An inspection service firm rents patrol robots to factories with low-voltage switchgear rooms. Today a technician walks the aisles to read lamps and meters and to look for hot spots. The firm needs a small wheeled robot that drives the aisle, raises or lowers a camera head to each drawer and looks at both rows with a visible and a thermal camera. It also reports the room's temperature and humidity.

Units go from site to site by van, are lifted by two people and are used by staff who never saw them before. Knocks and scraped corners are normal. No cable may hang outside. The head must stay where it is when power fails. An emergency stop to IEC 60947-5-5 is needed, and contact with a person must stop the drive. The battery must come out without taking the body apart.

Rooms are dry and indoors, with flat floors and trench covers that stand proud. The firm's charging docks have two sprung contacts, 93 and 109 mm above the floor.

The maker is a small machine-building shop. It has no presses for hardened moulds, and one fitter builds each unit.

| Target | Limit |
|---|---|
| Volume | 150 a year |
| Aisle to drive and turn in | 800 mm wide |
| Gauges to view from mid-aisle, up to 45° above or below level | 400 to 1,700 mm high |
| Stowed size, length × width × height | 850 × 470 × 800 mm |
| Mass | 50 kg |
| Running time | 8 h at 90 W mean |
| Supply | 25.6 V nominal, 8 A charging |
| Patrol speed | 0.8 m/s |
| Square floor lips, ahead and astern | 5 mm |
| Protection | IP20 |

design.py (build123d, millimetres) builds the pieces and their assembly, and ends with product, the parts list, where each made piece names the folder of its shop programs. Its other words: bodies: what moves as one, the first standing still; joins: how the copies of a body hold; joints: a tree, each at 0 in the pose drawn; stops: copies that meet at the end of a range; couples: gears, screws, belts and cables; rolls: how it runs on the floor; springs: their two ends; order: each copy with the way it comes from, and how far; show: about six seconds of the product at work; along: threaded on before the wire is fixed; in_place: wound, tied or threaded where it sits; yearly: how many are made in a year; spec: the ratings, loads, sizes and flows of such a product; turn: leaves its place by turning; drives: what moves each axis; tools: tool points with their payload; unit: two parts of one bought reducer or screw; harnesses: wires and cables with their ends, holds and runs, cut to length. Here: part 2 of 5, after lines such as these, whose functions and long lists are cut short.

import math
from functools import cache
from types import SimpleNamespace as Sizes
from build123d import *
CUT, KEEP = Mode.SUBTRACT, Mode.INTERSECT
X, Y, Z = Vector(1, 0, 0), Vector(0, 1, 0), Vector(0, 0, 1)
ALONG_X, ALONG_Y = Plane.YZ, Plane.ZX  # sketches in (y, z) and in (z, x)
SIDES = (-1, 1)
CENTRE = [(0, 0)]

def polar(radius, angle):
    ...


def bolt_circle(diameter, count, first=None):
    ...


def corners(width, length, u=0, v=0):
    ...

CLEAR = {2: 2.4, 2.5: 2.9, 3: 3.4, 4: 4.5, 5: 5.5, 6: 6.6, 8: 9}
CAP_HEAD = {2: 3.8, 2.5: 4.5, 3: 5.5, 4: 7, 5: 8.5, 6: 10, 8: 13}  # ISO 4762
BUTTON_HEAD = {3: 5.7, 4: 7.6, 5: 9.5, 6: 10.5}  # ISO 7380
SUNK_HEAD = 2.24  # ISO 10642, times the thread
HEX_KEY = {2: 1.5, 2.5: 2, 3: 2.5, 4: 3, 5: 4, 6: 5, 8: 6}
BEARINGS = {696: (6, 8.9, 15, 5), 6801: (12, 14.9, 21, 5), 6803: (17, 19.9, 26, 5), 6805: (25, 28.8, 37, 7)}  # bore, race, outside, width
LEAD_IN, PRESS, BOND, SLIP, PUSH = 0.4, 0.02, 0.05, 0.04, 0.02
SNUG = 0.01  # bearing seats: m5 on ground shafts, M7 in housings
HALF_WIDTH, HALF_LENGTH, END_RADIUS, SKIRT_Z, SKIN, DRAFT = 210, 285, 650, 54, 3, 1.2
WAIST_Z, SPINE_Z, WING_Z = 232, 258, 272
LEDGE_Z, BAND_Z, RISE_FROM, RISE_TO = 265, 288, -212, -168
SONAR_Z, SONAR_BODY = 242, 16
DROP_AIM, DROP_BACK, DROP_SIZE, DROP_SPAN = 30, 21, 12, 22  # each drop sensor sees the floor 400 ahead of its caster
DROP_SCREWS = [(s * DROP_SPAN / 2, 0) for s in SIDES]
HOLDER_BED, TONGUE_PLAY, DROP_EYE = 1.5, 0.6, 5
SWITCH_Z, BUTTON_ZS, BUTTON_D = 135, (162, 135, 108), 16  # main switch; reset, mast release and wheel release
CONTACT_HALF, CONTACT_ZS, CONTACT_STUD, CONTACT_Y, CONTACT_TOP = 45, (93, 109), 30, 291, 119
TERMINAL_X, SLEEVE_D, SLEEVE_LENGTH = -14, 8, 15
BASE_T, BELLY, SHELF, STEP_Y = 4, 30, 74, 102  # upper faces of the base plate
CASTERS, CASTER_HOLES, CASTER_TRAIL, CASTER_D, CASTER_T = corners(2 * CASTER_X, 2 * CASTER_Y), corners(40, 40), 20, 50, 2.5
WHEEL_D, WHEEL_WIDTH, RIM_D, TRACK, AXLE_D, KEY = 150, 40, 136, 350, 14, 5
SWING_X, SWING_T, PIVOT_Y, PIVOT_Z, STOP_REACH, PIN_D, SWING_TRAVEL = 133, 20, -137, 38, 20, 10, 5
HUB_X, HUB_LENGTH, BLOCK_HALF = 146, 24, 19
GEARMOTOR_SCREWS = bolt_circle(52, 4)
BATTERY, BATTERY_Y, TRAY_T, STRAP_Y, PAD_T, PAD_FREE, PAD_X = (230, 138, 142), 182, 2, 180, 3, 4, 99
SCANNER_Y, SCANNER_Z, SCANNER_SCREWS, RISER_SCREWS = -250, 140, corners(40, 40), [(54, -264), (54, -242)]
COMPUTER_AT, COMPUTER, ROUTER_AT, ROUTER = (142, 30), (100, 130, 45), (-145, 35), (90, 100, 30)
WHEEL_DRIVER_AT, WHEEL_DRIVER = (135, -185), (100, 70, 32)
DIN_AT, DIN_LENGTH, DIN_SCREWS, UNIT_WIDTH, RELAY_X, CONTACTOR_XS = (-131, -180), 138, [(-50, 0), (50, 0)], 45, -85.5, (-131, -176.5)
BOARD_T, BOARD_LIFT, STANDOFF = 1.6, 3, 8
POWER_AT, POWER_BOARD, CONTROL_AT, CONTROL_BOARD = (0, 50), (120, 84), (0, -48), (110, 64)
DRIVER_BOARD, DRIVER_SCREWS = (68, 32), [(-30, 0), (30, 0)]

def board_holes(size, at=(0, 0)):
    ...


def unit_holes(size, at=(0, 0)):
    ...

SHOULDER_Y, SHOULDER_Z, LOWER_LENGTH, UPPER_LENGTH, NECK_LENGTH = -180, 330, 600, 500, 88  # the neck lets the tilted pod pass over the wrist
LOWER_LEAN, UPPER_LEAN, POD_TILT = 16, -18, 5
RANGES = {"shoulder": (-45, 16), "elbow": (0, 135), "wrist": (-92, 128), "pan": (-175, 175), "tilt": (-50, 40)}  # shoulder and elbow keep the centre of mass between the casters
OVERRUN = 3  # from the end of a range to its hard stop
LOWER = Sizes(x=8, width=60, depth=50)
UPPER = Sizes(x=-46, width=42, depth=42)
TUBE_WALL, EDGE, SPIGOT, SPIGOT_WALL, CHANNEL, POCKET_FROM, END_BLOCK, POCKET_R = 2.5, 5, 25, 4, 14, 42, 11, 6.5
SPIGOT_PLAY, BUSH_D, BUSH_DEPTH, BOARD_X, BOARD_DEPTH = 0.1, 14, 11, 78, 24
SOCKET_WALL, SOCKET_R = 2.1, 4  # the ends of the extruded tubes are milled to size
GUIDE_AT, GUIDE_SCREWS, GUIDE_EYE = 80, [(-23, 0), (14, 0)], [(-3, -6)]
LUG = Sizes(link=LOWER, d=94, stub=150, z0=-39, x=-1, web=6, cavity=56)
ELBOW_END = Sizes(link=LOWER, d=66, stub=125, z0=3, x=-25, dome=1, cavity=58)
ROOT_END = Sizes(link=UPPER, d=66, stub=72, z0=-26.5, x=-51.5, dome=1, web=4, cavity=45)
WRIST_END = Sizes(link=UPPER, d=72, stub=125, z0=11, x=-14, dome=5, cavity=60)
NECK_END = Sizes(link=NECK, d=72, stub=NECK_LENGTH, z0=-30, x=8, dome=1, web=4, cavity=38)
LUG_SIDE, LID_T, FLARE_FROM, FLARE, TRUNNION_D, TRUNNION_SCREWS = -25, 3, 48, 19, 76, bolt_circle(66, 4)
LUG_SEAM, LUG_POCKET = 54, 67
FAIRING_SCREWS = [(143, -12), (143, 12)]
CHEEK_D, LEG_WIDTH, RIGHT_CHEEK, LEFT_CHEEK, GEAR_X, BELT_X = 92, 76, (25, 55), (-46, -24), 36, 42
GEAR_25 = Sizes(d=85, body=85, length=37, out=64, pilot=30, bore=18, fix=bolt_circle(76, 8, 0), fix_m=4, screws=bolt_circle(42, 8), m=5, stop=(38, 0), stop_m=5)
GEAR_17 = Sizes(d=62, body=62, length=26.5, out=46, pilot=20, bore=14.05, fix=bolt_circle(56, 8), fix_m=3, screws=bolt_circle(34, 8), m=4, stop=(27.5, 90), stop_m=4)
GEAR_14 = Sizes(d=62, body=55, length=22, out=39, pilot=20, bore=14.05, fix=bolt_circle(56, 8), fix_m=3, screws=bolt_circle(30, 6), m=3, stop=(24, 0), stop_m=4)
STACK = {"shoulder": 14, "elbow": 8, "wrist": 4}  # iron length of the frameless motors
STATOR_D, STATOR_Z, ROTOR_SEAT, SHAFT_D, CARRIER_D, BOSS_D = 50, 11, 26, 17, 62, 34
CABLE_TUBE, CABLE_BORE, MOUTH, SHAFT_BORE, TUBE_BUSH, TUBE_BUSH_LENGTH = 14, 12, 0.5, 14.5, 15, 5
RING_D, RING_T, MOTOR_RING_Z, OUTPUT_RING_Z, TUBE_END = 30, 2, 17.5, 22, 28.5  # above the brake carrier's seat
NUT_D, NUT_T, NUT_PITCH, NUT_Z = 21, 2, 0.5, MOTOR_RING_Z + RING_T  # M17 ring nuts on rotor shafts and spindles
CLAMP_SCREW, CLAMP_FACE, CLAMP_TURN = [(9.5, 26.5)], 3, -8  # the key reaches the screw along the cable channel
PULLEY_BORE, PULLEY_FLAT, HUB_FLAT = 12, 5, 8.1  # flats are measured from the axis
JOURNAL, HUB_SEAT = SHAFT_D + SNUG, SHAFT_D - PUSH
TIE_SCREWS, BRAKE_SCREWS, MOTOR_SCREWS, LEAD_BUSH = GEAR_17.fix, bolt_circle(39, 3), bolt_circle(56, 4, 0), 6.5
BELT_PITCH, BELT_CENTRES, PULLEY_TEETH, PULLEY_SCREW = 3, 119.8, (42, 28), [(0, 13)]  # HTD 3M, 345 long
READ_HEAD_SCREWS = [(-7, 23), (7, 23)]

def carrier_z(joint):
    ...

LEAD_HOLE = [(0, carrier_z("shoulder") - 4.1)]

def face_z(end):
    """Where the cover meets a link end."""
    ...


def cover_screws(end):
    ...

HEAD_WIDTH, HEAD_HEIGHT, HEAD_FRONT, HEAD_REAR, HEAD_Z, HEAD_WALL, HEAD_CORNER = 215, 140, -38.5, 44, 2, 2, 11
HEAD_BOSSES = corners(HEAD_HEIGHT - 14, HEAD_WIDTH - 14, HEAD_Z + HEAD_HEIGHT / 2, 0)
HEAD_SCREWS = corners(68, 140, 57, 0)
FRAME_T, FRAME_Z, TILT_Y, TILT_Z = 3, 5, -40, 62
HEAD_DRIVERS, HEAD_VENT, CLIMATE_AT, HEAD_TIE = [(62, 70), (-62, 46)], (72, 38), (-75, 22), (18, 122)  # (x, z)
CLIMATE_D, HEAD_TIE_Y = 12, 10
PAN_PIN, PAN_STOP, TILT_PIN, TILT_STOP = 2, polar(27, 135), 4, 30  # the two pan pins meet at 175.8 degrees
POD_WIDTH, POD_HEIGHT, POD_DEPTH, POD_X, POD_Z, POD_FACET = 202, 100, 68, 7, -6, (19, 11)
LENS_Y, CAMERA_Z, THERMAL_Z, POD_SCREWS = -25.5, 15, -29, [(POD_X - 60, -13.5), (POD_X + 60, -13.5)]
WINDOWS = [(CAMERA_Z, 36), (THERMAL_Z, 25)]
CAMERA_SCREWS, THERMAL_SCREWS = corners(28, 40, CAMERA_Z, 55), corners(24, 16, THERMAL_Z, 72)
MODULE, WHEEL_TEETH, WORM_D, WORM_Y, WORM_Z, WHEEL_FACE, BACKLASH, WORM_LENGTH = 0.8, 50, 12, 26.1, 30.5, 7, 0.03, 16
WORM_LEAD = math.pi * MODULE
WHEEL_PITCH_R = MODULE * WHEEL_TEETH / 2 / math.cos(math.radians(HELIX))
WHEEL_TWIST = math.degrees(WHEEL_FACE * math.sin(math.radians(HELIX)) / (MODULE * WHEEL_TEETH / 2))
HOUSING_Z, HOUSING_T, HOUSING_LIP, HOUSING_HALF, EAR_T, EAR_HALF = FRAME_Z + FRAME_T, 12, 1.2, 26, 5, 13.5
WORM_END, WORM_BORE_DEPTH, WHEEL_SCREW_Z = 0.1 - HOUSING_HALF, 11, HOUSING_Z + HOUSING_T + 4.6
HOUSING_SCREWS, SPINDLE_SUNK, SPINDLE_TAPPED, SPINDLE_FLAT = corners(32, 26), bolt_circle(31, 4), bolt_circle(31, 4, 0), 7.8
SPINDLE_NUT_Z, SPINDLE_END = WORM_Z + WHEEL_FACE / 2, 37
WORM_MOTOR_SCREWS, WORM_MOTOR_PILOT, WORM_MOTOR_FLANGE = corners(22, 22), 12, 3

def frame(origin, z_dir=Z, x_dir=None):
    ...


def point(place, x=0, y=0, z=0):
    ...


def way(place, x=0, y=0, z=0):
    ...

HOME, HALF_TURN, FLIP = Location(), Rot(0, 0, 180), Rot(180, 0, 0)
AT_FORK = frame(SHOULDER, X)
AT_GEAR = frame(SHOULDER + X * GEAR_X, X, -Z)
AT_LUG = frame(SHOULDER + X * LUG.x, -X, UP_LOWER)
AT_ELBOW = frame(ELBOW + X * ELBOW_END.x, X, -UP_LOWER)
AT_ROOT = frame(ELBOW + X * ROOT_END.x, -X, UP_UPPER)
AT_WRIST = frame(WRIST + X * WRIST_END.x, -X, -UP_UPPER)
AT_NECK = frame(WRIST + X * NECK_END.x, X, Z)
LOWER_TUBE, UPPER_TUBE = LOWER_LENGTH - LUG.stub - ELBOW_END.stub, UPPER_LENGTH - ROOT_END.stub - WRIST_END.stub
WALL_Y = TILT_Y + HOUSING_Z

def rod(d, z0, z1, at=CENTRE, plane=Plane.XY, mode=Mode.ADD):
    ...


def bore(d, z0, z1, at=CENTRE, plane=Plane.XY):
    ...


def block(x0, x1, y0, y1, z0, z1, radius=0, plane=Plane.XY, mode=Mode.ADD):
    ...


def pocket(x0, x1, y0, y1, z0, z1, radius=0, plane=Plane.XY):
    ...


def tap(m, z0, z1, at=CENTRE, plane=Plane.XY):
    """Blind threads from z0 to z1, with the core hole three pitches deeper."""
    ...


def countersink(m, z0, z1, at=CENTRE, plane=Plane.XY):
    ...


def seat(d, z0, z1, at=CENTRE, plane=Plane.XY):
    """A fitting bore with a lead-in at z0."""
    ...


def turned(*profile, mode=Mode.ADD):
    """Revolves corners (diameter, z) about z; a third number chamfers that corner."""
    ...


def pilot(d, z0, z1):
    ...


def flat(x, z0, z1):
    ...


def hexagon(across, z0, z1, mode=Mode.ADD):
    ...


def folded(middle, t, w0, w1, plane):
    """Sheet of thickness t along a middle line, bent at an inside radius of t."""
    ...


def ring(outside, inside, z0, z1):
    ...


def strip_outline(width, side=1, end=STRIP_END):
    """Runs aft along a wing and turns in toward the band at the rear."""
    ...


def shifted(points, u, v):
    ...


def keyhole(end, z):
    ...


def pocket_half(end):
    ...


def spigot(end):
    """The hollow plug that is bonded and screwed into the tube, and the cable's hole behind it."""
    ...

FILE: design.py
def motor_bores(joint, top):
    """Bearing seat, stator seat and carrier seat, all from one side."""
    pilot(BOSS_D, 0, -2)
    seat(CARRIER_D, top, carrier_z(joint))
    seat(STATOR_D, carrier_z(joint), STATOR_Z)
    bore(STATOR_D - 2.5, STATOR_Z, 6)
    seat(26 - SNUG, 6, 1)
    bore(23, 1, -2)


def motor_end(end, joint):
    top, half, far = face_z(end), pocket_half(end), end.stub - END_BLOCK
    with BuildPart() as part:
        extrude(keyhole(end, end.z0), amount=top - end.z0)
        rod(CARRIER_D, 0, end.z0)
        motor_bores(joint, top)
        bore(3.2, 0, carrier_z(joint), TIE_SCREWS)
        pocket(POCKET_FROM, far, -half, half, top - BOARD_DEPTH, top, POCKET_R)
        pocket(POCKET_FROM + 11, far - 11, -half, half, end.z0 + 3, top, POCKET_R)
        pocket(0, POCKET_FROM + 8, -CHANNEL / 2, CHANNEL / 2, top - BOARD_DEPTH, top)
        pocket(0, POCKET_FROM + 1, -CHANNEL / 2, CHANNEL / 2, carrier_z(joint) - 5, top, POCKET_R)
        tap(3, top - BOARD_DEPTH, top - BOARD_DEPTH - 5, shifted(DRIVER_SCREWS, BOARD_X, 0))
        tap(3, top, top - 6.5, cover_screws(end))
        spigot(end)
    return part.part


@cache
def make_elbow_housing():
    return motor_end(ELBOW_END, "elbow")


@cache
def make_wrist_housing():
    return motor_end(WRIST_END, "wrist")


@cache
def make_shoulder_motor_housing():
    top = carrier_z("shoulder") + 4
    with BuildPart() as part:
        rod(CARRIER_D + 4, 0, top)
        motor_bores("shoulder", top)
        tap(3, top - 4, top - 12, TIE_SCREWS)
        tap(4, 0, 7, MOTOR_SCREWS)
        bore(LEAD_BUSH, 20, CARRIER_D, LEAD_HOLE, ALONG_X)
    return part.part


def output_bores(end, gear, z0, at_gear, at_end, joint):
    """Room for the reducer, its bolt circle, the cable's way, and the groove whose ends meet the stop screw's head just past the range."""
    top = face_z(end)
    bore(gear.d + 1, z0, 0)
    seat(gear.pilot, 0, end.web)
    bore(end.cavity, end.web, top)
    bore(CLEAR[gear.m], 0, end.web, gear.screws)
    pocket(0, (LUG_POCKET if end is LUG else POCKET_FROM) + 14, -CHANNEL / 2, CHANNEL / 2, end.web, top)
    past = OVERRUN - math.degrees(0.3 / gear.stop[0])
    head = point(at_end.inverse() * at_gear, *polar(*gear.stop))
    first, last = sorted(math.degrees(math.atan2(head.Y, head.X)) - q * way(at_end, z=1).X for q in RANGES[joint])
    with BuildSketch() as groove:
        with BuildLine(mode=Mode.PRIVATE):
            arc = CenterArc((0, 0), gear.stop[0], first - past, last - first + 2 * past)
        SlotArc(arc, CAP_HEAD[gear.stop_m] + 0.6)
    extrude(groove.sketch, amount=gear.stop_m - 0.5, dir=Z, mode=CUT)
    tap(3, top, top - (8.5 if end is LUG else 6.5), cover_screws(end))


@cache
def make_shoulder_lug():
    top, half = face_z(LUG), LOWER.depth / 2
    with BuildPart() as part:
        extrude(keyhole(LUG, LUG_SIDE), amount=top - LUG_SIDE)
        block(FLARE_FROM, LUG.stub, -half, half, LUG.z0 + EDGE, top)
        output_bores(LUG, GEAR_25, LUG_SIDE, AT_GEAR, AT_LUG, "shoulder")
        pocket(LUG_POCKET, LUG.stub - END_BLOCK, -pocket_half(LUG), pocket_half(LUG), LUG.z0 + EDGE + 4, top, 8.5)
        tap(3, top, top - 8.5, TRUNNION_SCREWS)
        tap(3, LUG.z0 + EDGE, LUG.z0 + EDGE + 6.5, FAIRING_SCREWS)
        spigot(LUG)
    return part.part


@cache
def make_lug_ring():
    top = face_z(LUG)
    with BuildPart() as part:
        extrude(keyhole(LUG, top), amount=LID_T)
        pocket(LUG_SEAM, LUG.stub, -LOWER.depth, LOWER.depth, top, top + LID_T)
        bore(TRUNNION_D + 1, top, top + LID_T)
        countersink(3, top + LID_T, top, cover_screws(LUG)[:2])
    return part.part


@cache
def make_lug_lid():
    """Comes off clear of the cheek; the cable ties lie under it."""
    top = face_z(LUG)
    with BuildPart() as part:
        block(LUG_SEAM + 0.3, LUG.stub, -LOWER.depth / 2, LOWER.depth / 2, top, top + LID_T)
        countersink(3, top + LID_T, top, cover_screws(LUG)[2:])
    return part.part


@cache
def make_lug_fairing():
    """The flare that carries the lower link's side out over the right cheek."""
    base, half = LUG.z0 + EDGE, LOWER.depth / 2
    with BuildPart() as part:
        with BuildSketch(Plane.XZ) as side:
            Polygon((FLARE_FROM, base), (FLARE_FROM, LUG.z0 - FLARE), (62, LUG.z0 - FLARE), (128, LUG.z0), (LUG.stub - 0.3, LUG.z0), (LUG.stub - 0.3, base), align=None)
            fillet([v for v in side.vertices() if 60 < v.X < 130], 70)
        extrude(amount=half, both=True)
        fillet([e for e in part.edges() if abs(e.center().Y) > half - 1 and e.bounding_box().size.X > 1 and e.center().Z < base - 1], EDGE - 0.5)
        pocket(FLARE_FROM + 3, 88, 4 - half, half - 4, base, base - 13, 3)
        countersink(3, LUG.z0, base, FAIRING_SCREWS)
    return part.part


@cache
def make_trunnion():
    z = face_z(LUG)
    with BuildPart() as part:
        turned((16, z, 2), (LUG.cavity - 5, z), (LUG.cavity - 5, z - 2), (LUG.cavity - SLIP, z - 2, LEAD_IN), (LUG.cavity - SLIP, z), (TRUNNION_D, z), (TRUNNION_D, z + LID_T),
               (28, z + LID_T), (28, z + 6), (25 + SNUG, z + 6), (25 + SNUG, z + 13, LEAD_IN), (22 - BOND, z + 13), (22 - BOND, z + 17, LEAD_IN), (16, z + 17, 1.5))
        countersink(3, z + LID_T, z, TRUNNION_SCREWS)
    return part.part


@cache
def make_upper_link_root():
    top, half = face_z(ROOT_END), pocket_half(ROOT_END)
    with BuildPart() as part:
        extrude(keyhole(ROOT_END, ROOT_END.z0), amount=top - ROOT_END.z0)
        output_bores(ROOT_END, GEAR_17, ROOT_END.z0, AT_ELBOW, AT_ROOT, "elbow")
        pocket(POCKET_FROM, ROOT_END.stub - END_BLOCK, -half, half, ROOT_END.z0 + 3, top, POCKET_R)
        spigot(ROOT_END)
    return part.part


@cache
def make_neck():
    top, half, under = face_z(NECK_END), pocket_half(NECK_END), NECK_LENGTH - END_BLOCK
    with BuildPart() as part:
        extrude(keyhole(NECK_END, NECK_END.z0), amount=top - NECK_END.z0)
        output_bores(NECK_END, GEAR_14, NECK_END.z0, AT_WRIST, AT_NECK, "wrist")
        pocket(POCKET_FROM, under, -half, half, NECK_END.z0 + 3, top, POCKET_R)
        seat(16, NECK_LENGTH, under - 1, [(0, -NECK_END.x)], ALONG_X)
        bore(3, NECK_LENGTH, under - 1, shifted(SPINDLE_SUNK, 0, -NECK_END.x), ALONG_X)
        bore(PAN_PIN + PUSH, NECK_LENGTH, NECK_LENGTH - 5.5, [(-PAN_STOP[1], PAN_STOP[0] - NECK_END.x)], ALONG_X)
    return part.part


def joint_cover(end):
    z, wall = face_z(end), 1.8
    with BuildPart() as part:
        extrude(keyhole(end, z), amount=EDGE)
        fillet([e for e in part.edges().group_by(Axis.Z)[-1] if e.center().X < end.stub - 1], EDGE - 1)
        add(cap(end.d - 1, z + 0.5, z + EDGE + end.dome, EDGE))
        bore(end.cavity, z, z + EDGE + end.dome - wall)
        pocket(0, end.stub - END_BLOCK, -CHANNEL / 2, CHANNEL / 2, z, z + EDGE - wall)
        pocket(POCKET_FROM, end.stub - END_BLOCK, -pocket_half(end), pocket_half(end), z, z + EDGE - wall, POCKET_R)
        pocket(end.stub - 0.3, end.stub + 1, -50, 50, z, z + EDGE)
        countersink(3, z + EDGE, z, cover_screws(end))
        bore(SUNK_HEAD * 3, z + EDGE, z + EDGE + end.dome, cover_screws(end))
    return part.part


def cap(d, z0, z1, radius):
    with BuildPart() as part:
        rod(d, z0, z1)
        fillet(part.edges().group_by(Axis.Z)[-1], radius)
    return part.part


@cache
def make_elbow_cover():
    return joint_cover(ELBOW_END)


@cache
def make_root_cover():
    return joint_cover(ROOT_END)


@cache
def make_wrist_cover():
    return joint_cover(WRIST_END)


@cache
def make_neck_cover():
    return joint_cover(NECK_END)


def tube_section(link):
    """Extruded, and rounded on the side away from the other link."""
    with BuildSketch() as section:
        for wall, mode in ((0, Mode.ADD), (TUBE_WALL, CUT)):
            with BuildSketch(mode=mode) as outline:
                Rectangle(link.depth - 2 * wall, link.width - 2 * wall)
                fillet(outline.vertices().group_by(Axis.Y)[-1], EDGE - 1 - wall)
                fillet(outline.vertices().group_by(Axis.Y)[0], 0.5)
    return section.sketch


def link_tube(link, length):
    y, z = link.depth / 2 - SOCKET_WALL, link.width / 2 - SOCKET_WALL
    with BuildPart() as part:
        extrude(ALONG_X * tube_section(link), amount=length, dir=X)
        for x0, x1 in ((0, SPIGOT + 1), (length - SPIGOT - 1, length)):
            pocket(-y, y, -z, z, x0, x1, SOCKET_R, ALONG_X)
        for s in SIDES:
            countersink(3, s * link.width / 2, 0, tube_screws(length))
    return part.part


def tube_screws(length):
    return [(SPIGOT / 2, 0), (length - SPIGOT / 2, 0)]


@cache
def make_lower_link_tube():
    with BuildPart() as part:
        add(link_tube(LOWER, LOWER_TUBE))
        countersink(3, LOWER.depth / 2, 0, shifted(GUIDE_SCREWS, 0, GUIDE_AT), ALONG_Y)
    return part.part


@cache
def make_cable_guide():
    """An eye that keeps the cables off the tube's walls."""
    y, z = LOWER.depth / 2 - TUBE_WALL, LOWER.width / 2 - TUBE_WALL - 0.5
    with BuildPart() as part:
        block(1 - y, y, -z, 19, -4, 4, 1, ALONG_X)
        bore(24, -4, 4, GUIDE_EYE, ALONG_X)
        fillet([e for e in part.edges().filter_by(GeomType.CIRCLE) if e.radius > 2], 3)
        bore(4, y, y - 6, GUIDE_SCREWS, ALONG_Y)
    return part.part


@cache
def make_upper_link_tube():
    return link_tube(UPPER, UPPER_TUBE)


# ---- Inside the pitch joints
def rotor_shaft(joint, flat_x, flat_end, *nose):
    """A flat at each end: one plugs into the reducer or, at the shoulder, takes the belt pulley, one takes the brake's hub. A ring nut clamps encoder ring, hub and rear bearing."""
    rear, (inside, tip) = carrier_z(joint), nose[0]
    end = rear + NUT_Z + NUT_T
    tail = [(TUBE_BUSH, end), (TUBE_BUSH, end - TUBE_BUSH_LENGTH), (inside, end - TUBE_BUSH_LENGTH)] if inside else [(0, end)]
    with BuildPart() as part:
        turned(*nose, (HUB_SEAT, 0), (JOURNAL, 0), (JOURNAL, 6), (19.5, 6), (19.5, STATOR_Z - 2), (ROTOR_SEAT + 2, STATOR_Z - 2), (ROTOR_SEAT + 2, STATOR_Z),
               (ROTOR_SEAT - BOND, STATOR_Z), (ROTOR_SEAT - BOND, rear - 5, LEAD_IN), (19.5, rear - 5), (19.5, rear - 1), (JOURNAL, rear - 1), (JOURNAL, rear + 4),
               (HUB_SEAT, rear + 4), (HUB_SEAT, end, 0.3), *tail)
        flat(flat_x, tip, flat_end)
        flat(HUB_FLAT, rear + 6.5, end)
    return part.part


@cache
def make_shoulder_rotor_shaft():
    return rotor_shaft("shoulder", -PULLEY_FLAT, -10, (0, -18.5), (PULLEY_BORE - PUSH, -18.5, LEAD_IN), (PULLEY_BORE - PUSH, -7), (HUB_SEAT, -7, LEAD_IN))


@cache
def make_elbow_rotor_shaft():
    return rotor_shaft("elbow", HUB_FLAT, -4, (SHAFT_BORE, -11), (HUB_SEAT, -11, 0.3))


@cache
def make_wrist_rotor_shaft():
    return rotor_shaft("wrist", HUB_FLAT, -4, (SHAFT_BORE, -11), (HUB_SEAT, -11, 0.3))


@cache
def make_shoulder_input_shaft():
    far, journal = -GEAR_25.length - 2, PULLEY_BORE + SNUG
    with BuildPart() as part:
        turned((0, far), (journal, far, LEAD_IN), (journal, far + 5), (14.5, far + 5), (14.5, -12), (HUB_SEAT, -12, LEAD_IN), (HUB_SEAT, -3), (14.5, -3), (14.5, 1),
               (journal, 1), (journal, 6.5), (PULLEY_BORE - PUSH, 6.5), (PULLEY_BORE - PUSH, 18.5, LEAD_IN), (0, 18.5))
        flat(HUB_FLAT, -12, -3)
        flat(PULLEY_FLAT, 10, 18.5)
    return part.part


@cache
def make_brake_carrier():
    with BuildPart() as part:
        turned((26, 0, LEAD_IN), (CARRIER_D - SLIP, 0, LEAD_IN), (CARRIER_D - SLIP, 4), (48, 4), (48, 6), (22, 6), (22, 4.6), (26, 4.6))
        bore(3.2, 0, 6, TIE_SCREWS)
        bore(3, 0, 6, BRAKE_SCREWS)
    return part.part


def cable_tube(joint, gear):
    """Its flange and seat stand in the output flange, and its far end runs in the rotor shaft's bush; it draws out with the reducer."""
    face, end, journal = -gear.length - 2, carrier_z(joint) + TUBE_END, CABLE_TUBE - 0.05
    with BuildPart() as part:
        turned((CABLE_BORE, face - 1.5, MOUTH), (18, face - 1.5, 0.3), (18, face), (gear.bore - 0.03, face), (gear.bore - 0.03, face + 12), (journal, face + 13), (journal, end, 0.3),
               (CABLE_BORE, end, MOUTH))
    return part.part


@cache
def make_elbow_cable_tube():
    return cable_tube("elbow", GEAR_17)


@cache
def make_wrist_cable_tube():
    return cable_tube("wrist", GEAR_14)


# ---- Worm drives for pan and tilt
@cache
def make_spindle():
    """A ring nut clamps wheel, inner rings and spacer on its shoulder; with nut and wheel off, it slides out of its bearings."""
    hub, journal = HOUSING_Z + HOUSING_T, SHAFT_D - SNUG
    with BuildPart() as part:
        turned((CABLE_BORE, -2, MOUTH), (16 - SLIP, -2, LEAD_IN), (16 - SLIP, 0), (40, 0), (40, 4), (19.5, 4), (19.5, HOUSING_Z), (journal, HOUSING_Z),
               (journal, SPINDLE_END, LEAD_IN), (CABLE_BORE, SPINDLE_END, MOUTH))
        flat(-SPINDLE_FLAT, hub + 2, SPINDLE_END)
        countersink(3, 4, 0, SPINDLE_SUNK)
        bore(3, 0, 4, SPINDLE_TAPPED)
    return part.part


@cache
def make_worm_housing():
    """The spindle's bearings lie in one bore, under its lip; two ears, bored in line, set the worm's centres."""
    top, inner, worm = HOUSING_Z + HOUSING_T + HOUSING_LIP, HOUSING_HALF - EAR_T, [(WORM_Y, WORM_Z)]
    with BuildPart() as part:
        block(-HOUSING_HALF, HOUSING_HALF, -17.5, WORM_Y + EAR_HALF, HOUSING_Z, top)
        for s in SIDES:
            block(s * inner, s * HOUSING_HALF, WORM_Y - EAR_HALF, WORM_Y + EAR_HALF, top, WORM_Z + EAR_HALF)
        seat(26 - SNUG, HOUSING_Z, HOUSING_Z + HOUSING_T)
        bore(23, HOUSING_Z, top)
        bore(3, HOUSING_Z, top, HOUSING_SCREWS)
        seat(BEARINGS[696][2] + PUSH, -HOUSING_HALF, -inner, worm, ALONG_X)
        bore(WORM_MOTOR_PILOT + PUSH, inner, HOUSING_HALF, worm, ALONG_X)
        tap(2.5, HOUSING_HALF, inner - 1.5, shifted(WORM_MOTOR_SCREWS, *worm[0]), ALONG_X)
    return part.part


def make_bearing_spacer():
    return ring(25.9, 23, 0, HOUSING_T - 2 * BEARINGS[6803][3])


def make_inner_spacer():
    return ring(19.6, SHAFT_D + 0.1, 0, HOUSING_T - 2 * BEARINGS[6803][3])


@cache
def worm_blank():
    half, tip = WORM_LENGTH / 2, WORM_D + 2 * MODULE
    with BuildPart() as part:
        turned((0, WORM_END), (6 - SNUG, WORM_END, 0.3), (6 - SNUG, EAR_T - HOUSING_HALF), (8.5, EAR_T - HOUSING_HALF), (8.5, -half),
               (tip, -half), (tip, half), (9.6, half), (9.6, half + 5), (tip, half + 5), (tip, half + 12), (0, half + 12))
    return part.part


@cache
def make_worm():
    """One right-hand start, 20 degree flanks; the bearing at its far end takes the thrust."""
    root, over, flank = WORM_D / 2 - 1.25 * MODULE, WORM_D / 2 + 1.25 * MODULE, 1.25 * MODULE * math.tan(math.radians(20))
    with BuildPart() as groove:
        with BuildLine():
            path = Helix(WORM_LEAD, WORM_LEAD, WORM_D / 2)
        with BuildSketch(Plane.XZ):
            Polygon((root, flank - WORM_LEAD / 4), (over, -flank - WORM_LEAD / 4), (over, flank + WORM_LEAD / 4), (root, WORM_LEAD / 4 - flank), align=None)
        sweep(path=path, is_frenet=True)
    with BuildPart() as part:
        add(worm_blank())
        for turn in range(-4, 5):
            with Locations((0, 0, (turn - 0.75) * WORM_LEAD)):
                add(groove.part, mode=CUT)
        for d, depth in ((5, WORM_BORE_DEPTH), (4.8, WORM_BORE_DEPTH + 1)):
            bore(d, WORM_LENGTH / 2 + 12, WORM_LENGTH / 2 + 12 - depth)
        tap(3, WORM_END, WORM_END + 7)
        bore(3, 0, 8, [(0, WORM_LENGTH / 2 + 8.5)], ALONG_X)
    return part.part


def wheel_hub(z0):
    hub = HOUSING_Z + HOUSING_T
    turned((0, hub), (19.6, hub), (19.6, hub + HOUSING_LIP + 0.4), (27, hub + HOUSING_LIP + 0.4), (27, z0), (0, z0))
    seat(SHAFT_D, hub, z0 + WHEEL_FACE)


def worm_wheel_blank():
    with BuildPart() as part:
        rod(round(2 * (WHEEL_PITCH_R + MODULE), 2), WORM_Z - WHEEL_FACE / 2, WORM_Z + WHEEL_FACE / 2)
        wheel_hub(WORM_Z - WHEEL_FACE / 2)
    return part.part


@cache
def make_worm_wheel():
    """Helical involute teeth; at the lower face a tooth stands on +x."""
    pitch_r = WHEEL_PITCH_R
    base_r, z0 = pitch_r * math.cos(math.radians(20)), WORM_Z - WHEEL_FACE / 2
    involute = lambda r: math.tan(math.acos(base_r / r)) - math.acos(base_r / r)
    radii = (pitch_r - 1.25 * MODULE, pitch_r, pitch_r + MODULE)
    flank = [(r, math.degrees((WORM_LEAD / 2 - BACKLASH) / (2 * pitch_r) + involute(pitch_r) - involute(r))) for r in radii]
    step = 360 / WHEEL_TEETH
    with BuildPart() as part:
        with BuildSketch(Plane.XY.offset(z0), mode=Mode.PRIVATE) as teeth:
            with BuildLine():
                for k in range(WHEEL_TEETH):
                    rising, falling = ([polar(r, k * step + s * a) for r, a in flank] for s in SIDES)
                    ThreePointArc(*rising)
                    Line(rising[-1], falling[-1])
                    ThreePointArc(*falling)
                    Line(falling[0], polar(flank[0][0], (k + 1) * step - flank[0][1]))
            make_face()
        add(Solid.extrude_linear_with_rotation(teeth.sketch.face(), (0, 0, z0), Z * WHEEL_FACE, WHEEL_TWIST))
        wheel_hub(z0)
        bore(3, 0, -14, [(0, WHEEL_SCREW_Z)], ALONG_X)
    return part.part


# ---- Head and pod
def wall_holes(centre, holes):
    return [(centre[1] + v, centre[0] + u) for u, v in holes]


def tilt_slot(y0, y1, play):
    """The arc in which the pod's stop pin runs."""
    first, last = (POD_TILT + q for q in RANGES["tilt"])
    with BuildSketch(ALONG_Y.offset(y0)) as slot:
        with BuildLine(mode=Mode.PRIVATE):
            arc = CenterArc((TILT_Z, 0), TILT_STOP, first - OVERRUN + 1, last - first + 2 * (OVERRUN - 1))
        SlotArc(arc, TILT_PIN + 2 * play)
    extrude(slot.sketch, amount=y1 - y0, dir=Y, mode=CUT)


@cache
def make_head_frame():
    y0, y1, middle = WALL_Y - FRAME_T, WALL_Y, FRAME_Z + FRAME_T / 2
    with BuildPart() as part:
        folded([(y1 - FRAME_T / 2, 106), (y1 - FRAME_T / 2, middle), (38, middle)], FRAME_T, -98, 98, ALONG_X)
        for s in SIDES:
            pocket(-10, 18, s * 48, s * 120, -50, 50, 3, ALONG_Y)
        bore(23, FRAME_Z, HOUSING_Z)
        countersink(3, FRAME_Z, HOUSING_Z, HOUSING_SCREWS)
        bore(23, y0, y1, [(TILT_Z, 0)], ALONG_Y)
        countersink(3, y0, y1, wall_holes((0, TILT_Z), HOUSING_SCREWS), ALONG_Y)
        bore(3, y0, y1, HEAD_SCREWS + [hole for at in HEAD_DRIVERS for hole in wall_holes(at, DRIVER_SCREWS)], ALONG_Y)
        bore(PAN_PIN + PUSH, FRAME_Z, HOUSING_Z, [(-PAN_STOP[0], -PAN_STOP[1])])
        tilt_slot(y0, y1, 0.5)
    return part.part


def head_body(wall):
    with BuildPart() as part:
        block(HEAD_Z + wall, HEAD_Z + HEAD_HEIGHT - wall, wall - HEAD_WIDTH / 2, HEAD_WIDTH / 2 - wall, HEAD_FRONT + wall, HEAD_REAR - wall, HEAD_CORNER - wall, ALONG_Y)
        fillet(part.edges().group_by(Axis.Y)[0] + part.edges().group_by(Axis.Y)[-1], EDGE - wall)
    return part.part


def head_half(y):
    """The half of the black head between its parting and y, with its corner bosses."""
    add(head_body(0))
    add(head_body(HEAD_WALL), mode=CUT)
    rod(9, 0, y - math.copysign(1.5, y), HEAD_BOSSES, ALONG_Y)
    block(-120, 120, 0, y, 0, 150, mode=KEEP)
    bore(58, 0, HEAD_Z + HEAD_WALL)

@cache
def make_head_front():
    with BuildPart() as part:
        head_half(HEAD_FRONT)
        bore(42, HEAD_FRONT, HEAD_FRONT + HEAD_WALL, [(TILT_Z, 0)], ALONG_Y)
        rod(11, HEAD_FRONT + 1, WALL_Y - FRAME_T, HEAD_SCREWS, ALONG_Y)
        countersink(3, HEAD_FRONT, WALL_Y, HEAD_SCREWS, ALONG_Y)
        bore(4, 0, -7, HEAD_BOSSES, ALONG_Y)
        tilt_slot(HEAD_FRONT, HEAD_FRONT + HEAD_WALL, 1.2)
        (x, z), roof = HEAD_TIE, HEAD_Z + HEAD_HEIGHT - HEAD_WALL  # the cables twist over the head's whole height, up to this fin
        block(x - 1.5, x + 1.5, HEAD_FRONT + 1, HEAD_TIE_Y, z - 7, roof - 1.5)
        block(x - 1.5, x + 1.5, HEAD_FRONT + 3, 0, z, roof + 1)
        block(x - 15, x + 15, HEAD_TIE_Y - 3, HEAD_TIE_Y, z - 7, z + 7)
    return part.part


@cache
def make_head_rear():
    with BuildPart() as part:
        head_half(HEAD_REAR)
        bore(3.8, 0, HEAD_REAR, HEAD_BOSSES, ALONG_Y)
        bore(6.4, 4, HEAD_REAR, HEAD_BOSSES, ALONG_Y)
        for k in range(-2, 3):  # vents
            pocket(HEAD_VENT[1] + 6 * k - 1.2, HEAD_VENT[1] + 6 * k + 1.2, HEAD_VENT[0] - 18, HEAD_VENT[0] + 18, HEAD_REAR - HEAD_WALL, HEAD_REAR, 1, ALONG_Y)
        bore(CLIMATE_D + 0.4, HEAD_REAR - HEAD_WALL, HEAD_REAR, wall_holes(CLIMATE_AT, CENTRE), ALONG_Y)
    return part.part


@cache
def make_pod_frame():
    half = POD_HEIGHT / 2 - 3 - FRAME_T / 2
    with BuildPart() as part:
        folded([(-19, POD_Z - half), (-FRAME_T / 2, POD_Z - half), (-FRAME_T / 2, POD_Z + half), (-19, POD_Z + half)], FRAME_T, POD_X - 98, POD_X + 98, ALONG_X)
        for x, z in corners(196, 100, POD_X, POD_Z):
            pocket(x - 9, x + 9, -20, 0, z - 10, z + 10)
        bore(16, -FRAME_T, 0, plane=ALONG_Y)
        bore(TILT_PIN - PRESS, -FRAME_T, 0, [(TILT_STOP, 0)], ALONG_Y)
        bore(CLEAR[3], -FRAME_T, 0, SPINDLE_TAPPED, ALONG_Y)
        countersink(3, 0, -FRAME_T, CAMERA_SCREWS + THERMAL_SCREWS, ALONG_Y)
        bore(3, -POD_HEIGHT, POD_HEIGHT, POD_SCREWS)
    return part.part


def pod_body(wall):
    """A rounded box whose outer face is bevelled toward both ends."""
    half, depth, (run, drop) = POD_WIDTH / 2 - wall, POD_DEPTH - wall, POD_FACET
    with BuildPart() as part:
        with BuildSketch(Plane.XY.offset(POD_Z)) as section:
            with Locations((POD_X, 0)):
                Polygon((half, 0), (-half, 0), (-half, drop - depth), (run - half, -depth), (half - run, -depth), (half, drop - depth), align=None)
            fillet(section.vertices().group_by(Axis.Y)[0], 8 - wall)
        extrude(amount=POD_HEIGHT / 2 - wall, both=True)
        fillet(part.edges().filter_by(Axis.Y), HEAD_CORNER - wall)
        sides = [e for f in part.faces() if abs(f.normal_at().Y) < 0.1 for e in f.edges()]
        fillet([e for f in part.faces() if f.normal_at().Y < -0.1 for e in f.edges() if e in sides], EDGE - wall)
    return part.part


@cache
def make_pod_cover():
    end = POD_X + POD_WIDTH / 2
    with BuildPart() as part:
        add(pod_body(0))
        add(pod_body(HEAD_WALL), mode=CUT)
        for s in SIDES:
            rod(11, POD_Z + s * (POD_HEIGHT / 2 - 1), POD_Z + s * (POD_HEIGHT / 2 - 3), POD_SCREWS)
            countersink(3, POD_Z + s * POD_HEIGHT / 2, POD_Z, POD_SCREWS)
        for z, d in WINDOWS:
            rod(d + 5, end - 4, end - 1, [(LENS_Y, z)], ALONG_X)
            bore(d + 1, end - 2.2, end, [(LENS_Y, z)], ALONG_X)
            bore(d - 5, end - 4, end, [(LENS_Y, z)], ALONG_X)
    return part.part


# ---- Standard parts
@cache
def cap_screw(m, length):
    with BuildPart() as part:
        turned((0, -length), (m, -length, 0.1 * m), (m, 0), (CAP_HEAD[m], 0), (CAP_HEAD[m], m, 0.1 * m), (0, m))
        hexagon(HEX_KEY[m], 0.45 * m, m, CUT)
    return part.part


@cache
def button_screw(m, length):
    d, high = BUTTON_HEAD[m], 0.55 * m
    with BuildPart() as part:
        turned((0, -length), (m, -length, 0.1 * m), (m, 0), (d, 0), (d, 0.15 * high), (0.9 * d, 0.45 * high), (0.72 * d, 0.78 * high), (0.48 * d, high), (0, high))
        hexagon(0.62 * m, 0.4 * high, high, CUT)
    return part.part


@cache
def make_flange_screw():  # ISO 7380-2, M4 x 10
    with BuildPart() as part:
        add(button_screw(4, 10))
        rod(9.4, 0, 0.8)
    return part.part


@cache
def sunk_screw(m, length):
    with BuildPart() as part:
        turned((0, -length), (m, -length, 0.1 * m), (m, -0.62 * m), (SUNK_HEAD * m, 0), (0, 0))
        hexagon(0.65 * m, -0.44 * m, 0, CUT)
    return part.part


@cache
def set_screw(m, length):
    with BuildPart() as part:
        turned((0, -length), (m, -length, 0.12 * m), (m, 0), (0, 0))
        hexagon(m / 2, -0.52 * m, 0, CUT)
    return part.part


@cache
def hex_sleeve(across, m, length):
    """Nuts and threaded spacers."""
    with BuildPart() as part:
        hexagon(across, 0, length)
        bore(m, 0, length)
    return part.part


@cache
def lock_nut(m, across, thread, height):  # ISO 7040
    with BuildPart() as part:
        hexagon(across, 0, thread)
        turned((0, thread), (0.94 * across, thread), (0.8 * across, height), (0, height))
        bore(m, 0, height)
    return part.part


@cache
def make_ring_nut():
    with BuildPart() as part:
        add(ring(NUT_D, SHAFT_D, 0, NUT_T))
        with PolarLocations(NUT_D / 2, 4):
            Box(1.6, 2, 4 * NUT_T, mode=CUT)
    return part.part


@cache
def make_mouth_bush():
    """Lines the mouth of a hollow axis, so that the wires slide on nylon."""
    d, lip = CABLE_BORE - BOND, CABLE_TUBE - 0.2
    with BuildPart() as part:
        turned((d - 0.55, -8), (d, -8), (d, -MOUTH), (d + 2 * MOUTH, 0), (lip, 0), (lip, 0.5), (d - 0.55, 0.5))
        fillet(part.edges().group_by(Axis.Z)[-1].sort_by(SortBy.RADIUS)[0], 1)
    return part.part


@cache
def clinch_stud(m, length):
    with BuildPart() as part:
        turned((0, 0), (m, 0), (m, length, 0.1 * m), (0, length))  # its head sinks flush into the sheet
    return part.part


@cache
def make_door_nut():
    with BuildPart() as part:
        turned((4, 0), (15, 0), (15, 1), (7, 1), (7, 5), (4, 5))
    return part.part


@cache
def make_standoff():
    with BuildPart() as part:
        hexagon(5.5, 0, STANDOFF)
        rod(3, -6, 0)
        bore(3, 1, STANDOFF)
    return part.part


@cache
def circlip(outside, inside, gap):
    with BuildPart() as part:
        add(ring(outside, inside, 0, 1))
        pocket(0, outside, -gap / 2, gap / 2, 0, 1)
    return part.part


@cache
def dowel(d, length):  # ISO 2338, or ISO 8734 if hardened
    with BuildPart() as part:
        turned((0, 0), (d, 0, 0.1 * d), (d, length, 0.1 * d), (0, length))
    return part.part


def raceway(d, width):
    return (d, 0), (d, width / 2 - 0.6), (d + 0.9, width / 2), (d, width / 2 + 0.6), (d, width)


@cache
def inner_ring(size):
    d, race, _, width = BEARINGS[size]
    with BuildPart() as part:
        turned((d, 0), *raceway(race, width), (d, width))
    return part.part


@cache
def outer_ring(size):
    _, race, outside, width = BEARINGS[size]
    with BuildPart() as part:
        turned((outside, 0, 0.3), *raceway(race + 0.1, width), (outside, width, 0.3))
    return part.part


@cache
def make_grommet():
    with BuildPart() as part:
        turned((7, -BASE_T - 1.5, 0.5), (13, -BASE_T - 1.5), (13, -BASE_T), (10, -BASE_T), (10, 0), (13, 0), (13, 1.5), (7, 1.5, 0.5))
    return part.part


@cache
def make_tie_mount():
    with BuildPart() as part:
        block(-4.5, 4.5, -4.5, 4.5, 0, 0.8)
        block(-4.5, 4.5, -1.5, 1.5, 0.8, 3)
        pocket(-1.8, 1.8, -2, 2, 0.8, 2.1)
    return part.part


# ---- Sockets of bought units: the plug or the number of terminals, the mouth, and the way out
TERMINAL_PITCH = 4.5
PLUG_ROOM = {"RJ45": (11.9, 7, 13), "XT30": (9, 4, 6), "XT60": (13.8, 6.4, 8), "pluggable 3.81 2": (8.6, 7.2, 6), "D-sub 9": (16.5, 7.9, 6), "SMA": (6.4, 6.4, 4),
             "Micro-Fit 2x2": (7.1, 7.1, 6), "Micro-Fit 2x3": (10.1, 7.1, 6), "JST PH 3": (8, 4.7, 4.5), "JST PH 6": (14, 4.7, 4.5), "U.FL": (3.2, 3.2, 1)}
SOCKETS = {
    "Battery": {"out": ("XT60", (30, -55, BATTERY[2]), Z), "BMS": ("JST PH 3", (-10, -55, BATTERY[2]), Z)},
    "Computer": {"supply": ("pluggable 3.81 2", (-50, 20, 24), -X), "serial": ("D-sub 9", (-25, -65, 20), -Y), "LAN": ("RJ45", (25, -65, 20), -Y),
                 "zoom": ("SMA", (-50, -24, 28), -X), "thermal": ("SMA", (-50, -42, 28), -X)},
    "Router": {"supply": ("pluggable 3.81 2", (45, 38, 20), X), **{port: ("RJ45", (10 - 20 * k, -50, 19), -Y) for k, port in enumerate(("scanner", "computer"))},
               "antenna 1": ("SMA", (33, 20, 30), Z), "antenna 2": ("SMA", (13, 35, 30), Z)},
    "Wheel driver": {"supply": ("XT30", (-35, 15, 32), Z), "control": ("JST PH 6", (-10, 15, 32), Z), "left motor": ("Micro-Fit 2x3", (-37, 35, 23), Y),
                     "left encoder": ("Micro-Fit 2x2", (-24, 35, 23), Y), "right encoder": ("Micro-Fit 2x2", (-12, 35, 23), Y), "right motor": ("Micro-Fit 2x3", (1, 35, 23), Y),
                     "speed": ("RJ45", (15, -5, 32), Z)},
    "Safety relay": {"speed": ("RJ45", (0, 0, 100), Z)} | {port: (count, (x, y, 88), Z) for port, count, x, y in (
        ("contacts", 4, -11, 44.5), ("STO", 2, 6.5, 44.5), ("rear edge", 2, 15.5, 44.5), ("supply", 4, -11, 37.5), ("link", 4, 11, 37.5), ("stop", 4, -11, 30.5),
        ("coils", 4, -11, -37.5), ("scanner", 4, 11, -37.5), ("feedback", 2, -15.5, -44.5), ("front edge", 2, -6.5, -44.5), ("field", 2, 11, -44.5))},
    "Contactor": {"poles": (2, (0, 22, 50), Z), "control": (4, (0, -22, 50), Z)},
    "Stop switch": {"contacts": ("Micro-Fit 2x2", (0, 0, -42), -Z)},
    "Beacon": {"supply": ("JST PH 3", (0, 0, -12), -Z)},
    "Zoom camera": {"link": ("U.FL", (23, LENS_Y, CAMERA_Z), -X)},
    "Thermal camera": {"link": ("U.FL", (56, LENS_Y, THERMAL_Z), -X)},
}


def sockets(unit):
    for plug, at, out in SOCKETS[unit].values():
        if plug in PLUG_ROOM:
            width, height, depth = PLUG_ROOM[plug]
            pocket(-width / 2, width / 2, -height / 2, height / 2, 0, -depth, 3 if plug == "SMA" else 0.5, Plane(frame(at, out)))
        else:
            bore(3.2, 0, -8, [(TERMINAL_PITCH * (k - (plug - 1) / 2), 0) for k in range(plug)], Plane(frame(at, out)))


# ---- Bought units of the chassis
@cache
def make_caster_plate():
    top = SHELF - BASE_T
    with BuildPart() as part:
        block(-27.5, 27.5, -27.5, 27.5, top - CASTER_T, top, 4)
        turned((0, top - 2), (32, top - 2), (32, top - 8), (10, top - 8), (10, top - 13.1), (18, top - 13.1), (18, top - 15), (0, top - 15))
        bore(CLEAR[6], top - CASTER_T, top, CASTER_HOLES)
        bore(24, top - 2, top)
    return part.part


@cache
def make_caster_fork():
    top, axle = SHELF - BASE_T - 8, (CASTER_TRAIL, CASTER_D / 2)
    with BuildPart() as part:
        with BuildSketch(ALONG_X) as side:
            Polygon((-14, top), (-14, top - 9), (axle[0] - 5, axle[1] - 7), (axle[0] + 7, axle[1] - 7), (axle[0] + 7, axle[1] + 6), (18, top), align=None)
            fillet(side.vertices(), 2)
        extrude(amount=13.5, both=True)
        rod(34, top - 5, top)
        pocket(-11.1, 11.1, -30, 40, 0, top - 5)
        bore(10.1, top - 5, top)
        rod(6, -14.5, 14.5, [axle], ALONG_X)
    return part.part


@cache
def make_caster_wheel():
    with BuildPart() as part:
        turned((6.1, -11), (14, -11), (14, -9.5), (CASTER_D, -9.5, 2), (CASTER_D, 9.5, 2), (14, 9.5), (14, 11), (6.1, 11))
    return part.part


GEARMOTOR_FACE, SHAFT_END = SWING_X - SWING_T / 2, HUB_X + HUB_LENGTH - 1


@cache
def make_wheel_gearmotor():
    z = GEARMOTOR_FACE
    with BuildPart() as part:
        turned((0, 3), (54, 3, 1), (54, 32), (57, 32), (57, 78), (62, 78, 1), (62, z), (40 - SLIP, z), (40 - SLIP, z + 10, 0.5), (17.1, z + 10), (17.1, z - 4),
               (26.1, z - 4), (26.1, z - 20), (0, z - 20))
        bore(5, z, z - 12, GEARMOTOR_SCREWS)
    return part.part


@cache
def make_wheel_shaft():
    z = GEARMOTOR_FACE
    with BuildPart() as part:
        turned((0, z - 19.95), (26, z - 19.95), (26, z - 4.05), (17, z - 4.05), (17, HUB_X), (AXLE_D - 0.02, HUB_X), (AXLE_D - 0.02, SHAFT_END, 0.5), (0, SHAFT_END))
        add(make_wheel_key(), mode=CUT)
        bore(5, SHAFT_END, SHAFT_END - 12)
    return part.part


@cache
def make_wheel_key():
    with BuildPart() as part:
        block(-KEY / 2, KEY / 2, HUB_X + 2, HUB_X + 20, AXLE_D / 2 - 3, AXLE_D / 2 + 2, 2.4, ALONG_X)
    return part.part


@cache
def make_battery():
    with BuildPart() as part:
        block(-BATTERY[0] / 2, BATTERY[0] / 2, -BATTERY[1] / 2, BATTERY[1] / 2, 0, BATTERY[2])
        fillet(part.edges(), 3)
        sockets("Battery")
    return part.part


def flanged_case(size):
    block(-size[0] / 2, size[0] / 2, -size[1] / 2, size[1] / 2, 0, size[2], 2)
    block(-size[0] / 2, size[0] / 2, -size[1] / 2 - 10, size[1] / 2 + 10, 0, 4, 2)
    bore(CLEAR[4], 0, 4, unit_holes(size))


@cache
def make_computer():
    with BuildPart() as part:
        flanged_case(COMPUTER)
        sockets("Computer")
        with Locations((0, 0, COMPUTER[2])), GridLocations(8, 0, 11, 1):
            Box(5, COMPUTER[1], 20, mode=CUT)
    return part.part


@cache
def make_router():
    with BuildPart() as part:
        flanged_case(ROUTER)
        sockets("Router")
    return part.part


@cache
def make_wheel_driver():
    with BuildPart() as part:
        flanged_case(WHEEL_DRIVER)
        sockets("Wheel driver")
    return part.part


@cache
def make_din_rail():  # IEC 60715 TH 35 x 7.5
    with BuildPart() as part:
        with BuildSketch(ALONG_X):
            Polygon((0, 0), (13.5, 0), (13.5, 6.5), (17.5, 6.5), (17.5, 7.5), (12.5, 7.5), (12.5, 1), (0, 1), align=None)
            mirror(about=Plane.YZ)
        extrude(amount=DIN_LENGTH / 2, both=True)
        bore(CLEAR[4], 0, 1, DIN_SCREWS)
    return part.part


@cache
def rail_unit(unit, width, length, height, ledge):
    with BuildPart() as part:
        block(-width / 2, width / 2, -length / 2, length / 2, 4, height - 12)
        block(-width / 2, width / 2, ledge - length / 2, length / 2 - ledge, 4, height)
        pocket(-width, width, -17.5, 17.5, 6.5, 7.5)
        pocket(-width, width, -16, 16, 4, 7.5)
        sockets(unit)
    return part.part


@cache
def make_laser_scanner():
    with BuildPart() as part:
        block(-25, 25, -25, 25, 0, 35, 3)
        turned((0, 35), (48, 35), (42, 62), (42, 70, 2), (0, 70))
        bore(3, 0, 7, SCANNER_SCREWS)
    return part.part


@cache
def make_drop_sensor():
    half = DROP_SIZE / 2
    with BuildPart() as part:
        block(-half, half, -half, half, -3, DROP_SIZE - 3, 1)
        block(-DROP_SPAN / 2 - 4, DROP_SPAN / 2 + 4, -4, 4, -3, 0, 3)
        rod(4, -3, -9)  # the lead's strain relief
        bore(CLEAR[3], -3, 0, DROP_SCREWS)
        bore(DROP_EYE - 1, DROP_SIZE - 4, DROP_SIZE - 3)
    return part.part


@cache
def make_climate_sensor():  # its tip stands out in the room's air
    with BuildPart() as part:
        turned((0, -9), (CLIMATE_D, -9), (CLIMATE_D, 0), (16, 0), (16, 2.5, 0.5), (10, 2.5), (10, 18, 1.5), (0, 18))
    return part.part


@cache
def make_push_button():
    with BuildPart() as part:
        turned((0, -20), (BUTTON_D, -20), (BUTTON_D, 0), (19, 0), (19, 2, 1), (12, 2), (12, 3, 0.5), (0, 3))
    return part.part


@cache
def make_ultrasonic_sensor():
    with BuildPart() as part:
        turned((0, -16), (SONAR_BODY, -16, 1), (SONAR_BODY, 0), (19, 0), (19, 2.5, 1), (11, 2.5), (9, -2), (0, -2))
    return part.part


@cache
def make_marker_lamp():
    with BuildPart() as part:
        block(-7, 7, -24, 24, -SKIN - 9, -SKIN - 0.05, 2)
        block(-2.3, 2.7, -20, 20, -SKIN - 1, 0.5, 2)
    return part.part


@cache
def make_led_tape():
    with BuildPart() as part:
        extrude(strip_outline(8), amount=0.75, both=True)
    return part.part


@cache
def make_stop_switch():
    with BuildPart() as part:
        turned((0, -42), (22, -42, 1), (22, 0), (31, 0), (31, 2), (24, 7), (14.1, 7), (14.1, -8), (0, -8))
        sockets("Stop switch")
    return part.part


@cache
def make_stop_button():
    with BuildPart() as part:
        add(cap(27, 13, 23, 5))
        rod(14, -4, 13)
    return part.part


@cache
def make_beacon():
    with BuildPart() as part:
        turned((0, -12), (16, -12), (16, 0), (28, 0), (28, 6), (26, 7), (26, 52), (0, 52))
        sockets("Beacon")
    return part.part


@cache
def make_beacon_sounder():
    return cap(26, 52, 70, 9)


@cache
def make_antenna():
    with BuildPart() as part:
        add(cap(11, 0, 30, 4))
        rod(6.35, -11, 0)
    return part.part


@cache
def make_main_switch():
    with BuildPart() as part:
        turned((0, -20), (20, -20), (20, 0), (23, 0), (23, 2, 1), (16, 2), (15, 4), (0, 4))
    return part.part


# ---- Bought units of the joints
def reducer_body(gear):
    """Circular spline with the crossed roller bearing's outer ring and the lip seal, ordered with a thread for the stop screw."""
    far = 1 - gear.length
    with BuildPart() as part:
        turned((BOSS_D, 0), (gear.body, 0), (gear.body, far), (gear.out + 0.1, far), (gear.out + 0.1, far + 5), (gear.out + 4.1, far + 7), (gear.out + 0.1, far + 9), (gear.out + 0.1, -3), (BOSS_D, -3))
        add(ring(gear.d, gear.body - 2, -9, 0))
        bore(gear.fix_m, 0, -9, gear.fix)
        bore(gear.stop_m, far, far + 2 * gear.stop_m, [polar(*gear.stop)])
    return part.part


def reducer_output(gear):
    """Flexspline with the output flange, ordered with a seat for the cable tube or the input shaft's bearing."""
    far = -gear.length
    with BuildPart() as part:
        turned((0, far), (gear.out, far), (gear.out, far + 6), (gear.out + 4, far + 8), (gear.out, far + 10), (gear.out, -3.5), (gear.out - 2, -3.5),
               *shifted(raceway(gear.out - 2, 7), 0, -11)[3:0:-1], (gear.out - 2, far + 10), (0, far + 10))
        pilot(gear.pilot, far, far - 2)
        bore(gear.bore, far - 2, 0)
        if gear is GEAR_25:
            bore(21 + PUSH, far - 2, far + 3.5)  # the floating bearing
        bore(gear.m, far, far + 8, gear.screws)
    return part.part


def wave_generator(gear):
    """Held endwise inside the unit, and ordered with a flat in its bore: at elbow and wrist the greased shaft only plugs in."""
    with BuildPart() as part:
        turned((SHAFT_D, -11), *shifted(raceway(gear.out - 2.2, 7), 0, -11), (SHAFT_D, -4))
        block(HUB_FLAT + PUSH, SHAFT_D / 2 + 1, -4, 4, -11, -4)
    return part.part


@cache
def stator(joint):
    top = STATOR_Z + STACK[joint]
    with BuildPart() as part:
        turned((35, STATOR_Z - 4), (46, STATOR_Z - 4, 1), (46, STATOR_Z), (STATOR_D - BOND, STATOR_Z), (STATOR_D - BOND, top), (46, top), (46, top + 4, 1), (35, top + 4))
    return part.part


def rotor(joint):
    return ring(34, ROTOR_SEAT, STATOR_Z, STATOR_Z + STACK[joint])


@cache
def make_brake():
    with BuildPart() as part:
        turned((22, 6), (46, 6), (46, 17), (22, 17), (22, 10.1), (34, 10.1), (34, 7.9), (22, 7.9))
        bore(3.2, 6, 17, BRAKE_SCREWS)
    return part.part


@cache
def make_brake_disc():
    """The hub is ordered with a flat in its bore; it stands on the bearing and sets the motor's encoder ring."""
    with BuildPart() as part:
        turned((SHAFT_D, 4), (19.5, 4), (19.5, 7), (21, 7), (21, 8), (33, 8), (33, 10), (21, 10), (21, MOTOR_RING_Z), (SHAFT_D, MOTOR_RING_Z))
        block(HUB_FLAT + PUSH, SHAFT_D / 2 + 0.5, -4, 4, 7, MOTOR_RING_Z)
    return part.part


@cache
def make_output_encoder_ring():
    """Its slit hub is clamped flush with the end of the cable tube."""
    top = OUTPUT_RING_Z + RING_T
    with BuildPart() as part:
        turned((CABLE_TUBE, OUTPUT_RING_Z), (RING_D, OUTPUT_RING_Z), (RING_D, top), (24, top), (24, TUBE_END, 0.5), (CABLE_TUBE, TUBE_END))
        pocket(-0.4, 0.4, 0, RING_D, top, TUBE_END)
        pocket(0, RING_D, -RING_D, RING_D, top, top + 0.5)
        bore(CAP_HEAD[2] + 0.4, CLAMP_FACE, RING_D, CLAMP_SCREW, ALONG_X)
        bore(CLEAR[2], 0, CLAMP_FACE, CLAMP_SCREW, ALONG_X)
        bore(2, 0, -RING_D, CLAMP_SCREW, ALONG_X)
    return part.part


@cache
def make_encoder_head():
    with BuildPart() as part:
        add(ring(46, NUT_D + 1, 20, 21.5))
        rod(6, 17, 20, BRAKE_SCREWS)
        bore(3.2, 17, 22, BRAKE_SCREWS)
    return part.part


@cache
def make_shoulder_encoder_head():
    with BuildPart() as part:
        block(-11, 11, 17, 28, 0, 4, 1)
        bore(CLEAR[3], 0, 4, READ_HEAD_SCREWS)
    return part.part


def pulley_d(teeth):
    return teeth * BELT_PITCH / math.pi - 0.76


@cache
def pulley(teeth):
    """Ordered with a flat in its bore, so that the set screw carries no torque."""
    d = pulley_d(teeth)
    with BuildPart() as part:
        rod(d, 8, 17.8)
        bore(1.9, 8, 17.8, bolt_circle(d - 0.5, teeth))
        rod(d + 3.5, 7, 8)
        rod(d + 3.5, 17.8, 18.5)
        bore(PULLEY_BORE, 7, 18.5)
        block(PULLEY_FLAT + PUSH, PULLEY_BORE / 2 + 1, -4, 4, 10.5, 18.5)
        bore(4, 0, d, PULLEY_SCREW, ALONG_X)
    return part.part


@cache
def make_belt():
    large, small = (pulley_d(teeth) / 2 for teeth in PULLEY_TEETH)
    slant = -math.degrees(math.asin((large - small) / BELT_CENTRES))
    with BuildPart() as part:
        with BuildSketch(Plane.XY.offset(8.4)):
            for back, mode in ((1.3, Mode.ADD), (0, CUT)):
                with BuildLine():
                    upper = CenterArc((0, 0), large + back, 90 + slant, 180 - 2 * slant)
                    lower = CenterArc((BELT_CENTRES, 0), small + back, -90 - slant, 180 + 2 * slant)
                    Line(upper @ 1, lower @ 0)
                    Line(lower @ 1, upper @ 0)
                make_face(mode=mode)
        extrude(amount=9)
    return part.part


@cache
def make_worm_gearmotor():
    z = HOUSING_HALF
    with BuildPart() as part:
        block(-EAR_HALF, EAR_HALF, -EAR_HALF, EAR_HALF, z, z + WORM_MOTOR_FLANGE, 2)
        bore(WORM_MOTOR_PILOT, z, z + WORM_MOTOR_FLANGE)
        turned((5.05, z - 2), (WORM_MOTOR_PILOT, z - 2), (WORM_MOTOR_PILOT, z), (24, z), (24, z + 50), (22, z + 50), (22, z + 58, 1), (0, z + 58), (0, z + 10.05), (9.1, z + 10.05),
               (9.1, z + 1.95), (5.05, z + 1.95))
        bore(CLEAR[2.5], z, z + WORM_MOTOR_FLANGE, WORM_MOTOR_SCREWS)
    return part.part


@cache
def make_worm_motor_shaft():
    z, tip = HOUSING_HALF, WORM_LENGTH / 2 + 13 - WORM_BORE_DEPTH
    with BuildPart() as part:
        turned((0, tip), (4.98, tip, 0.3), (4.98, z + 2), (9, z + 2), (9, z + 10), (0, z + 10))
        pocket(2, 3, -3, 3, tip, z - 5)
    return part.part


def camera_block(unit, z, height, x0, x1, lens, screws):
    with BuildPart() as part:
        block(2 * LENS_Y + FRAME_T, -FRAME_T, z - height / 2, z + height / 2, x0, x1, 3, ALONG_X)
        rod(lens, x1, 101, [(LENS_Y, z)], ALONG_X)
        bore(lens - 6, 99, 101, [(LENS_Y, z)], ALONG_X)
        bore(3, -FRAME_T, -FRAME_T - 7, screws, ALONG_Y)
        sockets(unit)
    return part.part


def make_zoom_camera():
    return camera_block("Zoom camera", CAMERA_Z, 42, 23, 90, 34, CAMERA_SCREWS)


def make_thermal_camera():
    return camera_block("Thermal camera", THERMAL_Z, 38, 56, 88, 24, THERMAL_SCREWS)


# ---- Where each copy stands
def spots(place, points, z=0, turn=HOME):
    return [place * Pos(x, y, z) * turn for x, y in points]


def on_each(places, points=CENTRE, z=0, turn=HOME):
    return [spot for place in places for spot in spots(place, points, z, turn)]


def tube_spots(place, link, length):
    return spots(place, tube_screws(length), link.width / 2) + spots(place, tube_screws(length), -link.width / 2, FLIP)


def stop_spot(place, gear):
    return spots(place, [polar(*gear.stop)], 1 - gear.length, FLIP)


def cover_spots(place, end):
    return spots(place, cover_screws(end), end.z0 + end.link.width)


FACING_X, FACING_Y = ALONG_X.location, ALONG_Y.location
CASTER_PLACES = spots(HOME, CASTERS)
CONTACTS = [frame((0, CONTACT_Y, z), Y) for z in CONTACT_ZS]
STUDS, TERMINALS = [(s * CONTACT_STUD, 0) for s in SIDES], [place * Pos(TERMINAL_X, 0) for place in CONTACTS]
BOARD_POSTS = board_holes(POWER_BOARD, POWER_AT) + board_holes(CONTROL_BOARD, CONTROL_AT)
WINGS = [Rot(0, 180, 0), HOME]
BATTERY_TOP, LID_RISE, WINDOW_X = SHELF + TRAY_T + BATTERY[2], BAND_Z - SKIN - SPINE_Z, POD_X + POD_WIDTH / 2 - 2.2
CHEEK_LIDS = [AT_FORK * Pos(0, 0, LEFT_CHEEK[0]) * Rot(0, 180, 0), AT_FORK * Pos(0, 0, RIGHT_CHEEK[1])]
AT_READ_HEAD = AT_FORK * Pos(0, 0, LEFT_CHEEK[1] - 9) * Rot(0, 180, 0)
